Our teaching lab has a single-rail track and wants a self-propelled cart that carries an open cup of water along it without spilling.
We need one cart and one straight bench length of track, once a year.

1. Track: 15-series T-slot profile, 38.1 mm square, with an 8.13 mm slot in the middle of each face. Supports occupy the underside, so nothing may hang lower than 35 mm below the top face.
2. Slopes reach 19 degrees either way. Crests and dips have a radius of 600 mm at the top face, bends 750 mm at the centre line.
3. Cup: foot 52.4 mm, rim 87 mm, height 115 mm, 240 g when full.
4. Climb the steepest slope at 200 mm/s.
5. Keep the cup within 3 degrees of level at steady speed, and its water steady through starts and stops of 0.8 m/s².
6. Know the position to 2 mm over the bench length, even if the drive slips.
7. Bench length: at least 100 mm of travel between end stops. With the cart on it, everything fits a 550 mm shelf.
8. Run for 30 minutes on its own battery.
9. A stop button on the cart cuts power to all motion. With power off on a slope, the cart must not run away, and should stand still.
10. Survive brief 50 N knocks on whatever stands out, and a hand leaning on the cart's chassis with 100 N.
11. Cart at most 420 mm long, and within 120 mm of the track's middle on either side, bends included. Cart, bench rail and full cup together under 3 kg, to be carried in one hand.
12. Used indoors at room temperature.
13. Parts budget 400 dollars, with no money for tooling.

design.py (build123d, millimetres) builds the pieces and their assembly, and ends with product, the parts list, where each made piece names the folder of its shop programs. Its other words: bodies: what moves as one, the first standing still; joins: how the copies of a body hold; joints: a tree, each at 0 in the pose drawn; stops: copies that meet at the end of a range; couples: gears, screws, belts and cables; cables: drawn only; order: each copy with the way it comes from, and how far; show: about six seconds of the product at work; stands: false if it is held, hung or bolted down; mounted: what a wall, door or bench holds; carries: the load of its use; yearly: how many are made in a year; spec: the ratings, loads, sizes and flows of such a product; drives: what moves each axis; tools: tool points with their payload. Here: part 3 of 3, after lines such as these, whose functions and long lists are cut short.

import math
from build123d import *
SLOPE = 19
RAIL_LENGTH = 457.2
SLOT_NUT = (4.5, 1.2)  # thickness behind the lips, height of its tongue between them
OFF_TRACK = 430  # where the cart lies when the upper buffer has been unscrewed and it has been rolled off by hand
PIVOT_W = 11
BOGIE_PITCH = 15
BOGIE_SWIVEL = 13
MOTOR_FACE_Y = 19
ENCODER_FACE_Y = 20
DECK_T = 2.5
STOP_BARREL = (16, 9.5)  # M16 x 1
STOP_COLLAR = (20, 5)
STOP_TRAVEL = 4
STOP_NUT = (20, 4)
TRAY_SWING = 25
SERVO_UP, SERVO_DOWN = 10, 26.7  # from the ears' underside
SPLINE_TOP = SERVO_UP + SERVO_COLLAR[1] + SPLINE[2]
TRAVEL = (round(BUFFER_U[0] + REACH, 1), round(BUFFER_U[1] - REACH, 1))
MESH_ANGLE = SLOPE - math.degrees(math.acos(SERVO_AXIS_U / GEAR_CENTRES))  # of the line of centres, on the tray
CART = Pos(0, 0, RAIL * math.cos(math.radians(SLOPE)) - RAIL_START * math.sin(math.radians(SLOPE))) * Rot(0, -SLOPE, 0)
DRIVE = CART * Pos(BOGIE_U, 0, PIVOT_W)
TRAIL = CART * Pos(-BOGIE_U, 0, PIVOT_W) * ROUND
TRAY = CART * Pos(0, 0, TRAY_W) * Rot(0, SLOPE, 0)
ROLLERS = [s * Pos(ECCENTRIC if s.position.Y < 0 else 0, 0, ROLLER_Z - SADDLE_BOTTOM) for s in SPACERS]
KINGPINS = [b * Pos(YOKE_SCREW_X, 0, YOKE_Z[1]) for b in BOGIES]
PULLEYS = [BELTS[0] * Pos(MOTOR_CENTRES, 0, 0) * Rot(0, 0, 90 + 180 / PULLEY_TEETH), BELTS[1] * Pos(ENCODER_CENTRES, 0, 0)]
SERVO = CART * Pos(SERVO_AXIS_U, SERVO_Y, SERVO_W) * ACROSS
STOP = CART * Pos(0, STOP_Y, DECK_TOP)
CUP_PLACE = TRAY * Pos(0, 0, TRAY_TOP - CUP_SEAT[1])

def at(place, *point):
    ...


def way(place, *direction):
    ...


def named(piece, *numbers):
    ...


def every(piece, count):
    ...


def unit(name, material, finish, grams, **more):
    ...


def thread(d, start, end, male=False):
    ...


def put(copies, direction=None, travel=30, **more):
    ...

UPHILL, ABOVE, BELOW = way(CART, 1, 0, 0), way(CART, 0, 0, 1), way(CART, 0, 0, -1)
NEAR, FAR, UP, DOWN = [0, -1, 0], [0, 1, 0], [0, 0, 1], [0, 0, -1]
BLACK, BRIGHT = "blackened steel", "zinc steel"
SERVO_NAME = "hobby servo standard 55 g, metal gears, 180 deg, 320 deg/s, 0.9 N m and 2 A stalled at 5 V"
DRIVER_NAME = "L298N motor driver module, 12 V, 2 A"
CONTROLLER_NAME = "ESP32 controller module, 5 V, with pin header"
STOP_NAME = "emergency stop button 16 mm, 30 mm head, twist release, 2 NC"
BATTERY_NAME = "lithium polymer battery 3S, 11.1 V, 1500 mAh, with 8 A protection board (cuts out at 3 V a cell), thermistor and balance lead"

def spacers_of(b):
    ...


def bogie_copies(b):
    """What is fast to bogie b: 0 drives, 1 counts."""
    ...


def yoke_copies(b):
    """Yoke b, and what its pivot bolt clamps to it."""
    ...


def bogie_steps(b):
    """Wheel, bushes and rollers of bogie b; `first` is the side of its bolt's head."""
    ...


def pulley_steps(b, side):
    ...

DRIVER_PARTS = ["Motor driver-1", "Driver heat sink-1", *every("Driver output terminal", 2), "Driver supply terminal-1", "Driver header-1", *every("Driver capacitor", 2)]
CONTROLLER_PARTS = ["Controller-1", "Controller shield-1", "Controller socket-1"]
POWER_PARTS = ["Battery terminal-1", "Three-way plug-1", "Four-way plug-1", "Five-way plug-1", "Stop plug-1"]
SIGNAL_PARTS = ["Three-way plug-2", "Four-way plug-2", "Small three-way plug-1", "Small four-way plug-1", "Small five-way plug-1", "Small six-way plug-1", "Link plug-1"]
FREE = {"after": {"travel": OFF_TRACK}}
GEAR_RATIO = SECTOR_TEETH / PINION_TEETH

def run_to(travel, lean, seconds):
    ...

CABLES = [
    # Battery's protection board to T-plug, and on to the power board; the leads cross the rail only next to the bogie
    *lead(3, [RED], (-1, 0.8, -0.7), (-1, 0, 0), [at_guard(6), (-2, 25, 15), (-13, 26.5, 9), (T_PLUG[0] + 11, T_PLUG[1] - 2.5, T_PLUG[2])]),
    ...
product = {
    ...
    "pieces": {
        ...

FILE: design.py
        "Servo": unit(SERVO_NAME, "pa6, glass-filled", "black plastic", 53.8),
        "Servo output": unit(SERVO_NAME, "brass", "brass", 1.2, threads=[thread(3, (0, 0, SPLINE_TOP), (0, 0, SPLINE_TOP - 5.4))]),
        "Servo horn": unit("round servo horn 20 mm, 25-tooth spline, as packed with the servo", "acetal (POM)", "black plastic", 1),
        "Stop button": unit(STOP_NAME, "PA6", "black plastic", 5, threads=[thread(STOP_BARREL[0], (0, 0, -STOP_BARREL[1]), (0, 0, -0.5), True)]),
        "Stop button head": unit(STOP_NAME, "PA6", "red plastic", 6),
        "Stop button nut": unit(STOP_NAME, "PA6", "grey plastic", 1.5, threads=[thread(STOP_BARREL[0], (0, 0, 0.1 - DECK_T - STOP_NUT[1]), (0, 0, -DECK_T))]),
        "Stop button contacts": unit(STOP_NAME, "PA6", "grey plastic", 5),
        "End sensor": unit("linear Hall sensor DRV5055 on a carrier board 10 x 9, 3.3 V, with ribbon", "FR4", "black plastic", 0.5),
        "Motor driver": unit(DRIVER_NAME, "FR4", "#a8403c plastic", 7),
        "Driver heat sink": unit(DRIVER_NAME, "aluminium", "black paint", 13),
        "Driver output terminal": unit(DRIVER_NAME, "PA6", "#2450a8 plastic", 1.5),
        "Driver supply terminal": unit(DRIVER_NAME, "PA6", "#2450a8 plastic", 2),
        "Driver header": unit(DRIVER_NAME, "PA6", "black plastic", 0.5),
        "Driver capacitor": unit(DRIVER_NAME, "aluminium", "aluminium", 0.7),
        "Controller": unit(CONTROLLER_NAME, "FR4", "black plastic", 7),
        "Controller shield": unit(CONTROLLER_NAME, "nickel silver", "nickel", 1),
        "Controller socket": unit(CONTROLLER_NAME, "stainless steel", "nickel", 0.3),
        "Tilt sensor": unit("GY-521 MPU-6050 inertial sensor module, 3.3 V, with angled header and plug", "FR4", "#1c2430 plastic", 3),
        "Battery": unit(BATTERY_NAME, "lithium polymer", "black plastic", 120),
        "Balance plug": unit("connector JST XH, 4 poles, 3 A, plug", "PA6", "white plastic", 0.3),
        "Driver tape": unit("double-sided foam tape, 3 mm", "foam", "#d8c888 plastic", 0.4),
        "Controller tape": unit("double-sided foam tape, 1.5 mm", "foam", "white plastic", 0.2),
        "Battery pad": unit("self-adhesive foam pad, 1 mm", "foam", "black rubber", 0.4),
        "Battery tie": unit("releasable cable tie 3.6 x 200, nylon, 180 N", "pa66", "black plastic", 0.8, flexible=True),
        "Harness tie": unit("cable tie 2.5 x 100, nylon, 80 N", "pa66", "black plastic", 0.2, flexible=True),
        "Motor tie": unit("cable tie 2.5 x 160, nylon, 80 N", "pa66", "black plastic", 0.4, flexible=True),
        "Grommet": unit("rubber grommet for a 12 mm hole, 12 x 8, 2.5 mm panel", "rubber", "black rubber", 0.95, flexible=True),
        "Battery plug": unit("T-plug connector pair, 2 poles, 50 A", "PA6", "#6a2028 plastic", 4),
        "Encoder plug": unit("in-line connector pair JST SM, 4 poles, 3 A", "PA6", "black plastic", 2),
        "Cable label": unit("flag label, cable tag", "PET", "#c8cad0 plastic", 0.1, flexible=True),
        "Battery terminal": unit("screw terminal for boards, 2 poles, 5 mm pitch, 15 A", "PA6", "#24463c plastic", 1.5),
        "Stop plug": unit("connector JST PH, 4 poles, 2 A, socket and plug", "PA6", "black plastic", 0.4),
        "Three-way plug": unit("connector JST XH, 3 poles, 3 A, socket and plug", "PA6", "black plastic", 0.5),
        "Four-way plug": unit("connector JST XH, 4 poles, 3 A, socket and plug", "PA6", "white plastic", 0.6),
        "Five-way plug": unit("connector JST XH, 5 poles, 3 A, socket and plug", "PA6", "white plastic", 0.7),
        "Small three-way plug": unit("connector JST PH, 3 poles, 2 A, socket and plug", "PA6", "black plastic", 0.3),
        "Small four-way plug": unit("connector JST PH, 4 poles, 2 A, socket and plug", "PA6", "white plastic", 0.4),
        "Small five-way plug": unit("connector JST PH, 5 poles, 2 A, socket and plug", "PA6", "white plastic", 0.45),
        "Small six-way plug": unit("connector JST PH, 6 poles, 2 A, socket and plug", "PA6", "white plastic", 0.5),
        "Link plug": unit("connector JST PH, 13 poles, 2 A, socket and plug", "PA6", "white plastic", 1),
        "Buffer": unit("rubber bumper 15 x 14 with steel insert, for an M4 screw", "rubber", "black rubber", 3),
        "Slot nut": unit("sliding T-slot nut, slot 8, M4", "steel", BRIGHT, 8, threads=[thread(4, (0, 0, SLOT_NUT[1]), (0, 0, -SLOT_NUT[0]))]),
        "Buffer screw": {"bought": "ISO4762 M4x16"},
        "Mark magnet": {"bought": "MAGNET 5x2"},  # north up at the upper end, south up at the lower
        "Mark screw": {"bought": "ISO4026 M4x8"},
        "Cup": unit("graduated drinking cup, clear PET", "PET", "clear", 10, prop=True),
        "Water": unit("water", "water", "clear", 130, prop=True),
        "Roller bearing inner ring": {"bought": "BEARING 623"},
        "Roller bearing outer ring": {"bought": "BEARING 623"},
        "Wheel bearing inner ring": {"bought": "BEARING 686"},
        "Wheel bearing outer ring": {"bought": "BEARING 686"},
        "Shim": unit("precision shim washer 3 x 5 x 2", "steel", "steel", 0.2),
        "Roller washer": unit("shim ring 3 x 6 x 0.5, steel, DIN 988", "steel", "steel", 0.1),
        "Roller screw": {"bought": "ISO4762 M3x30", "finish": BLACK},
        "Roller nut": {"bought": "ISO10511 M3"},
        "Pivot bolt": {"bought": "ISO4762 M4x70", "finish": BRIGHT},
        "Pivot nut": {"bought": "ISO4032 M4"},
        "Mount insert": {"bought": "INSERT M3x6"},
        "Mount washer": {"bought": "ISO7089 M3"},
        "Mount screw": {"bought": "ISO7380 M3x10", "finish": BLACK},
        "Motor cap screw": {"bought": "ISO4762 M3x8", "finish": BLACK},
        "Motor button screw": {"bought": "ISO7380 M3x8", "finish": "nickel"},
        "Encoder screw": {"bought": "ISO4762 M3x8", "finish": BLACK},
        "Set screw": {"bought": "ISO4026 M4x5", "finish": BLACK},
        "Dowel": unit("grooved pin ISO 8745 3 x 8, grooved over half its length", "steel", "steel", 0.4),
        "Yoke screw": {"bought": "ISO4762 M3x12", "finish": BLACK},
        "Yoke nut": {"bought": "ISO4032 M3"},
        "Foot screw": {"bought": "ISO4762 M3x10", "finish": BRIGHT},
        "Deck nut": {"bought": "ISO4032 M3"},
        "Bracket bolt": {"bought": "ISO4762 M4x12", "finish": BRIGHT},
        "Bracket nut": {"bought": "ISO4032 M4"},
        "Tray pivot screw": {"bought": "ISO7380 M4x20", "finish": "stainless steel"},
        "Tray pivot washer": {"bought": "ISO7089 M4"},
        "Tray pivot nut": {"bought": "ISO10511 M4"},
        "Servo mount washer": {"bought": "ISO7089 M3"},
        "Servo mount screw": {"bought": "ISO4762 M3x12"},
        "Servo insert": {"bought": "INSERT M4x6"},
        "Servo screw": {"bought": "ISO4762 M4x8", "finish": BRIGHT},
        "Horn screw": {"bought": "ISO7380 M3x6"},
        "Pinion screw": {"bought": "TAPPING 2.2x6.5"},
        "Pinion pin": {"bought": "ISO2338 6x10"},
        "Lug screw": {"bought": "ISO7380 M3x10"},
        "Sector insert": {"bought": "INSERT M3x6"},
        "Sector screw": {"bought": "ISO10642 M3x8"},
        "Sensor screw": unit("truss head screw M4 x 12", "steel", "nickel", 2, threads=[thread(4, (0, 0, 0), (0, 0, -12), True)]),
        "Sensor nut": {"bought": "ISO4032 M4"},
        "Standoff": {"bought": "STANDOFF M3x5"},
        "Board screw": {"bought": "ISO7380 M3x6"},
    },
    "bodies": {
        "rail": ["Rail-1", *every("Slot nut", 4), *every("Buffer", 2), *every("Buffer screw", 2), *every("Mark magnet", 2), *every("Mark screw", 2)],
        "drive bogie": [*bogie_copies(0), "Motor mount-1", "Gear motor-1", *every("Motor cap screw", 2), *every("Motor button screw", 4), "Motor tie-1", "Drive belt-1", "End sensor-1"],
        "drive yoke": yoke_copies(0),
        "deck": ["Deck-1", *every("Kingpin bush", 2), *every("Yoke screw", 2), *every("Yoke nut", 2), "Stop button-1", "Stop button nut-1", "Stop button contacts-1",
                 *every("Bracket foot", 2), *every("Foot screw", 4), *every("Deck nut", 6), *every("Tray bracket", 2),
                 *every("Bracket bolt", 2), *every("Bracket nut", 2), *every("Tray bush", 2), *every("Tray pivot screw", 2), *every("Tray pivot washer", 2), *every("Tray pivot nut", 2),
                 "Servo mount-1", *named("Dowel", 3, 4), "Pinion pin-1", *every("Servo mount washer", 2), *every("Servo mount screw", 2), *every("Servo insert", 4), *every("Servo screw", 4), "Servo-1",
                 *every("Standoff", 6), "Power board-1", "Signal board-1", *every("Board screw", 6), "Driver tape-1", *DRIVER_PARTS, "Controller tape-1", *CONTROLLER_PARTS,
                 "Battery pad-1", "Battery-1", "Balance plug-1", *every("Battery tie", 2),
                 *POWER_PARTS, *SIGNAL_PARTS, *every("Harness tie", 2), "Grommet-1", "Battery plug-1", "Encoder plug-1", "Cable label-1"],
        "stop head": ["Stop button head-1"],
        "encoder yoke": yoke_copies(1),
        "encoder bogie": [*bogie_copies(1), "Encoder mount-1", *every("Mount insert", 2), "Encoder-1", "Encoder gland-1", *every("Encoder screw", 3), "Encoder belt-1"],
        "tray": ["Tray-1", *every("Tray lug", 2), *every("Lug screw", 4), "Tray sector-1", *every("Sector insert", 2), *every("Sector screw", 2),
                 "Sensor holder-1", "Tilt sensor-1", "Sensor screw-1", "Sensor nut-1", "Cup-1", "Water-1"],
        "pinion": ["Servo output-1", "Servo horn-1", "Horn screw-1", "Servo pinion-1", *every("Pinion screw", 2)],
        "drive wheel": ["Running wheel-1", *named("Tyre", 1, 2), *named("Wheel bearing outer ring", 1, 2)],
        "encoder wheel": ["Running wheel-2", *named("Tyre", 3, 4), *named("Wheel bearing outer ring", 3, 4)],
        "motor shaft": ["Motor shaft-1", "Pulley-1", *named("Set screw", 1, 2)],
        "encoder shaft": ["Encoder shaft-1", "Pulley-2", *named("Set screw", 3, 4)],
        **{f"roller {k}": [f"Guide roller-{k}", *named("Roller bearing outer ring", 2 * k - 1, 2 * k)] for k in range(1, 9)},
    },
    "joins": [
        *[[f"Roller bearing outer ring-{k}", f"Guide roller-{(k + 1) // 2}", "press"] for k in range(1, 17)],
        *[[f"Wheel bearing outer ring-{k}", f"Running wheel-{(k + 1) // 2}", "press"] for k in range(1, 5)],
        *[[f"Tyre-{k}", f"Running wheel-{(k + 1) // 2}", "press"] for k in range(1, 5)],  # stretched by a twelfth into its groove
        *[[c, f"Bogie body-{b + 1}", "press"] for b in (0, 1) for c in spacers_of(b)],
        *[[f"Dowel-{k}", f"Yoke-{k}", "press"] for k in (1, 2)],
        *[[c, "Servo mount-1", "press"] for c in (*named("Dowel", 3, 4), "Pinion pin-1")],
        # The knurled inserts are melted in with a hot iron
        *[[c, "Encoder mount-1", "press"] for c in every("Mount insert", 2)],
        *[[c, "Servo mount-1", "press"] for c in every("Servo insert", 4)],
        *[[c, "Tray sector-1", "press"] for c in every("Sector insert", 2)],
        *[[c, "Deck-1", "press"] for c in every("Standoff", 6)],  # self-clinching
        # Tape and pad stick by their own adhesive
        ["Driver tape-1", "Deck-1", "glue"], ["Motor driver-1", "Driver tape-1", "glue"],
        ["Controller tape-1", "Deck-1", "glue"], ["Controller-1", "Controller tape-1", "glue"],
        ["Battery pad-1", "Deck-1", "glue"],
        ["Tilt sensor-1", "Sensor holder-1", "glue"],  # epoxy on the holder's two pins; they are changed together
        ["End sensor-1", "Bogie body-1", "glue"], *[[f"Mark magnet-{k}", f"Slot nut-{k + 2}", "glue"] for k in (1, 2)],  # epoxy
        *[[c, other, "tie"] for c in every("Battery tie", 2) for other in ("Battery-1", "Deck-1")],
        *[[c, "Deck-1", "tie"] for c in every("Harness tie", 2)], ["Motor tie-1", "Gear motor-1", "tie"],
        ["Encoder plug-1", "Deck-1", "glue"],  # a bead of hot melt
        *[[c, "Power board-1", "solder"] for c in POWER_PARTS],
        *[[c, "Signal board-1", "solder"] for c in SIGNAL_PARTS],
        *[[c, "Controller-1", "solder"] for c in CONTROLLER_PARTS[1:]],
        ["Cup-1", "Tray-1", "rests"], ["Water-1", "Cup-1", "rests"],
    ],

    "joints": [
        # From buffer to buffer on this length of track
        {"name": "travel", "type": "slide", "on": "rail", "moves": "drive bogie", "at": at(DRIVE, 0, 0, 0), "axis": UPHILL, "range": list(TRAVEL)},
        # The bogies rock and swivel where the track curves; this straight length holds them square, so their ranges are those of the cart off the track
        {"name": "drive bogie pitch", "type": "hinge", "on": "drive bogie", "moves": "drive yoke", "at": at(DRIVE, 0, 0, 0), "axis": FAR, "range": [-BOGIE_PITCH, BOGIE_PITCH], **FREE},
        {"name": "drive bogie swivel", "type": "hinge", "on": "drive yoke", "moves": "deck", "at": at(KINGPINS[0], 0, 0, 0), "axis": ABOVE, "range": [-BOGIE_SWIVEL, BOGIE_SWIVEL], **FREE},
        {"name": "encoder bogie swivel", "type": "hinge", "on": "deck", "moves": "encoder yoke", "at": at(KINGPINS[1], 0, 0, 0), "axis": ABOVE, "range": [-BOGIE_SWIVEL, BOGIE_SWIVEL], **FREE},
        {"name": "encoder bogie pitch", "type": "hinge", "on": "encoder yoke", "moves": "encoder bogie", "at": at(TRAIL, 0, 0, 0), "axis": FAR, "range": [-BOGIE_PITCH, BOGIE_PITCH], **FREE},
        {"name": "stop button", "type": "slide", "on": "deck", "moves": "stop head", "at": at(STOP, 0, 0, STOP_COLLAR[1]), "axis": BELOW, "range": [0, STOP_TRAVEL]},
        {"name": "tray pitch", "type": "hinge", "on": "deck", "moves": "tray", "at": at(TRAY, 0, 0, 0), "axis": FAR, "range": [-TRAY_SWING - SLOPE, TRAY_SWING - SLOPE]},
        # The servo's own stops are 180 degrees apart, of which the tray's range takes 171
        {"name": "pinion", "type": "hinge", "on": "deck", "moves": "pinion", "at": at(SERVO, 0, 0, SERVO_UP), "axis": FAR},
        {"name": "drive wheel", "type": "hinge", "on": "drive yoke", "moves": "drive wheel", "at": at(DRIVE, 0, 0, 0), "axis": FAR},
        {"name": "encoder wheel", "type": "hinge", "on": "encoder yoke", "moves": "encoder wheel", "at": at(TRAIL, 0, 0, 0), "axis": FAR},
        {"name": "motor shaft", "type": "hinge", "on": "drive bogie", "moves": "motor shaft", "at": at(PULLEYS[0], 0, 0, -MOTOR_FACE_Y), "axis": FAR},
        {"name": "encoder shaft", "type": "hinge", "on": "encoder bogie", "moves": "encoder shaft", "at": at(PULLEYS[1], 0, 0, -ENCODER_FACE_Y), "axis": FAR},
        *[{"name": f"roller {k}", "type": "hinge", "on": "drive bogie" if k < 5 else "encoder bogie", "moves": f"roller {k}", "at": at(r, 0, 0, 0), "axis": ABOVE} for k, r in enumerate(ROLLERS, 1)],
    ],
    "stops": [
        {"joint": "travel", "at": TRAVEL[0], "between": ["Guide roller-6", "Buffer-1"]},
        {"joint": "travel", "at": TRAVEL[1], "between": ["Guide roller-4", "Buffer-2"]},
        *[{"joint": f"{bogie} bogie swivel", "at": end * BOGIE_SWIVEL, "between": [f"Dowel-{k}", "Deck-1"]} for k, bogie in ((1, "drive"), (2, "encoder")) for end in (-1, 1)],
    ],
    "couples": [
        {"follows": "pinion", "drive": "tray pitch", "ratio": -GEAR_RATIO, "between": ["Servo pinion-1", "Tray sector-1"]},
        {"follows": "drive wheel", "drive": "travel", "between": ["Tyre-1", "Rail-1"], "ratio": math.degrees(1 / PIVOT_W), "friction": True},
        {"follows": "encoder wheel", "drive": "travel", "between": ["Tyre-3", "Rail-1"], "ratio": math.degrees(1 / PIVOT_W), "friction": True},
        {"follows": "motor shaft", "drive": "drive wheel", "between": ["Pulley-1", "Running wheel-1"], "belt": "Drive belt-1"},
        {"follows": "encoder shaft", "drive": "encoder wheel", "between": ["Pulley-2", "Running wheel-2"], "belt": "Encoder belt-1"},
    ],
    "drives": [
        {"joint": "travel", "by": ["Gear motor-1", "Motor shaft-1"], "rated": 10.5, "peak": 16, "speed": 200, "brake": False},
        # A third of the servo's stall torque, through 48 : 14
        {"joint": "tray pitch", "by": ["Servo-1", "Servo output-1"], "rated": 0.95, "peak": 2.9, "speed": 90, "brake": False},
    ],
    "tools": [{"on": "Tray-1", "at": at(CUP_PLACE, 0, 0, 55), "payload_kg": 0.24}],
    # Supply: the 3S battery gives 11.1 V through its own protection board, the T-plug, a 5 A fuse and the power board's main FET, whose gate the main switch and the stop button's first contact close in series.
    # Motor rail, 11.1 V, 2 A: from the main FET to the L298N, and on through the brake relay to the gear motor.
    # 5 V rail, 3 A: from the power board's converter, behind the main FET, to the L298N's logic (its own regulator's jumper is off), the relay's coil and the signal board, which feeds servo (2 A), encoder and controller.
    # 3.3 V rail, 30 mA: from the controller to the tilt sensor, the end sensor and the encoder's pull-ups.
    # Controller, by the link: enable to the L298N and the brake relay, PWM to the L298N's two inputs, pulses to the servo, two counts from the encoder, I2C and an interrupt from the tilt sensor,
    # the end sensor's voltage (it homes on the lower mark and stops at either), and the battery's (it parks the cart under 10.5 V). After a restart it waits for a new start by radio.
    # Stop: its first contact cuts both rails, so motor and servo; its second opens the relay's coil. The servo's gears hold the tray against the full cup's 0.06 N m.
    # Brake: without its coil (stop, main switch, flat battery, reset) the relay shorts the motor, which then resists with 0.11 N for each mm/s: the cart stops within 7 mm,
    # and what the drag of tyres and gearbox leaves of the slope's pull lets it creep at 12 mm/s at most. There is no holding brake and no fan.
    "cables": CABLES,
    "order": [
        # Each pulley is slipped sideways into its slack belt as its mount comes down
        # Before they go in, the pack is shrunk into a thin closed sleeve, sealed round its leads, and all boards are lacquered with their sockets masked
        put("Rail-1"), put("Slot nut-1", UPHILL, RAIL_LENGTH + 10), put("Buffer-1", FAR, 15), put("Buffer screw-1", FAR, 30),
        *[step for k in (1, 2) for step in (
            {"group": f"mark {k}", "steps": [put(f"Slot nut-{k + 2}"), put(f"Mark magnet-{k}", ABOVE, 12)]}, put(f"@mark {k}", UPHILL, 200), put(f"Mark screw-{k}", ABOVE, 15))],
        {"group": "cart", "steps": [
            put("Deck-1"),
            put(every("Standoff", 6), ABOVE, 12),
            *[step for b in (1, 2) for step in (
                {"group": f"yoke {b}", "steps": [put(f"Yoke-{b}"), put(f"Dowel-{b}", ABOVE, 12), put(f"Kingpin bush-{b}", BELOW, 12)]}, put(f"@yoke {b}", BELOW, 15))],
            put(every("Yoke screw", 2), ABOVE, 20), put(every("Yoke nut", 2), BELOW, 12),
            put(["Stop button-1", "Stop button head-1"], ABOVE, 15), put("Stop button nut-1", BELOW, 12), put("Stop button contacts-1", BELOW, 12),
            {"group": "servo", "steps": [
                put("Servo mount-1"), put(every("Servo insert", 4), NEAR, 12), put(named("Dowel", 3, 4), BELOW, 12), put("Pinion pin-1", FAR, 15),
                {"group": "servo with pinion", "steps": [
                    put(["Servo-1", "Servo output-1"]),
                    {"group": "pinion", "steps": [put("Servo pinion-1"), put("Servo horn-1", NEAR, 12), put(every("Pinion screw", 2), NEAR, 12)]},
                    put("@pinion", FAR, 12), put("Horn screw-1", FAR, 25)]},
                put("@servo with pinion", NEAR, 40), put(every("Servo screw", 4), NEAR, 40)]},
            put("@servo", ABOVE, 30), put(every("Servo mount washer", 2), ABOVE, 12), put(every("Servo mount screw", 2), ABOVE, 20), put(named("Deck nut", 5, 6), BELOW, 12),
            *[step for k, out, back in ((1, NEAR, FAR), (2, FAR, NEAR)) for step in (
                {"group": f"bracket {k}", "steps": [put(f"Bracket foot-{k}"), put(f"Tray bracket-{k}", out, 12), put(f"Bracket bolt-{k}", back, 25), put(f"Bracket nut-{k}", out, 12)]},
                put(f"@bracket {k}", ABOVE, 30))],
            put(every("Foot screw", 4), ABOVE, 20), put(every("Deck nut", 4), BELOW, 12),
            *[step for board, parts in (("Power board", POWER_PARTS), ("Signal board", SIGNAL_PARTS)) for step in (
                {"group": board, "steps": [put(f"{board}-1"), put(parts, BELOW, 15)]}, put(f"@{board}", BELOW, 30))],
            put(every("Board screw", 6), BELOW, 20),
            put(["Driver tape-1", "Controller tape-1"], ABOVE, 12), put(DRIVER_PARTS, ABOVE, 30), put(CONTROLLER_PARTS, ABOVE, 30),
            put("Battery pad-1", BELOW, 30), put("Battery-1", BELOW, 30), put(every("Battery tie", 2) + every("Harness tie", 2), in_place="tied"),
            put("Grommet-1", ABOVE, 8), put(["Encoder plug-1", "Battery plug-1", "Balance plug-1"], BELOW, 20),
            {"group": "tray", "steps": [
                put("Tray-1"), put(every("Tray lug", 2), DOWN, 30), put(every("Lug screw", 4), DOWN, 15),
                {"group": "sector", "steps": [put("Tray sector-1"), put(every("Sector insert", 2), UP, 12)]}, put("@sector", DOWN, 15), put(every("Sector screw", 2), UP, 15),
                put("Sensor holder-1", UP, 12), put("Sensor screw-1", UP, 15), put("Sensor nut-1", DOWN, 12), put("Tilt sensor-1", UP, 12),
                put("Tray bush-1", NEAR, 12), put("Tray bush-2", FAR, 12)]},
            put("@tray", [-math.cos(math.radians(MESH_ANGLE)), 0, -math.sin(math.radians(MESH_ANGLE))], 60),
            *[step for k, out, back in ((1, NEAR, FAR), (2, FAR, NEAR)) for step in (
                put(f"Tray pivot screw-{k}", out, 25), put(f"Tray pivot washer-{k}", back, 12), put(f"Tray pivot nut-{k}", back, 12))],
            {"group": "drive bogie", "steps": [
                *bogie_steps(0), put("End sensor-1", way(CART, -1, 0, 0), 15),
                {"group": "motor", "steps": [
                    put("Motor mount-1"), put(["Gear motor-1", "Motor shaft-1"], FAR, 30),
                    put(every("Motor cap screw", 2) + every("Motor button screw", 4), NEAR, 30), *pulley_steps(0, NEAR)]},
                put("@motor", ABOVE, 30), put(named("Mount washer", 1, 2), BELOW, 12), put(named("Mount screw", 1, 2), BELOW, 20), put("Motor tie-1", in_place="tied")]},
            put("@drive bogie", BELOW, 70), put("Pivot bolt-1", NEAR, 80), put("Pivot nut-1", FAR, 12),
            {"group": "encoder bogie", "steps": [
                *bogie_steps(1),
                {"group": "encoder", "steps": [
                    put("Encoder mount-1"), put(every("Mount insert", 2), BELOW, 12), put(["Encoder-1", "Encoder gland-1", "Encoder shaft-1"], NEAR, 30),
                    put(every("Encoder screw", 3), FAR, 30), *pulley_steps(1, FAR)]},
                put("@encoder", ABOVE, 30), put(named("Mount washer", 3, 4), BELOW, 12), put(named("Mount screw", 3, 4), BELOW, 20)]},
            put("@encoder bogie", BELOW, 70), put("Pivot bolt-2", FAR, 80), put("Pivot nut-2", NEAR, 12), put("Cable label-1", in_place="wound"),
        ]},
        put("@cart", UPHILL, OFF_TRACK), put("Slot nut-2", UPHILL, 25), put("Buffer-2", FAR, 15), put("Buffer screw-2", FAR, 30),
        put("Cup-1", UP, 30), put("Water-1", UP, 120),
    ],
    "show": [
        run_to(-52, -SLOPE, 1.2), run_to(-52, 0, 0.8), run_to(-25, TRAY_SWING - SLOPE, 0.7), run_to(22, 0, 1), run_to(49, -6, 0.7), run_to(49, 0, 0.4), run_to(0, 0, 1.2),
    ],
    "stands": False,
    "mounted": ["Rail-1"],  # the track's supports hold it
    "carries": [{"on": ["Tray-1"], "newtons": 2.4}],  # the cup, filled to its top mark
    "spec": {
        "grams": 2200,
        "volts": 11.1,
        # Brief knocks on what stands out, and a hand that leans on the deck; none of them is a lasting load
        "loads": [{"on": "Gear motor-1", "newtons": 50, "way": DOWN}, {"on": "Encoder-1", "newtons": 50, "way": DOWN},
                  {"on": "Tray bracket-1", "newtons": 50, "way": FAR}, {"on": "Deck-1", "newtons": 100, "way": DOWN}],
    },
}
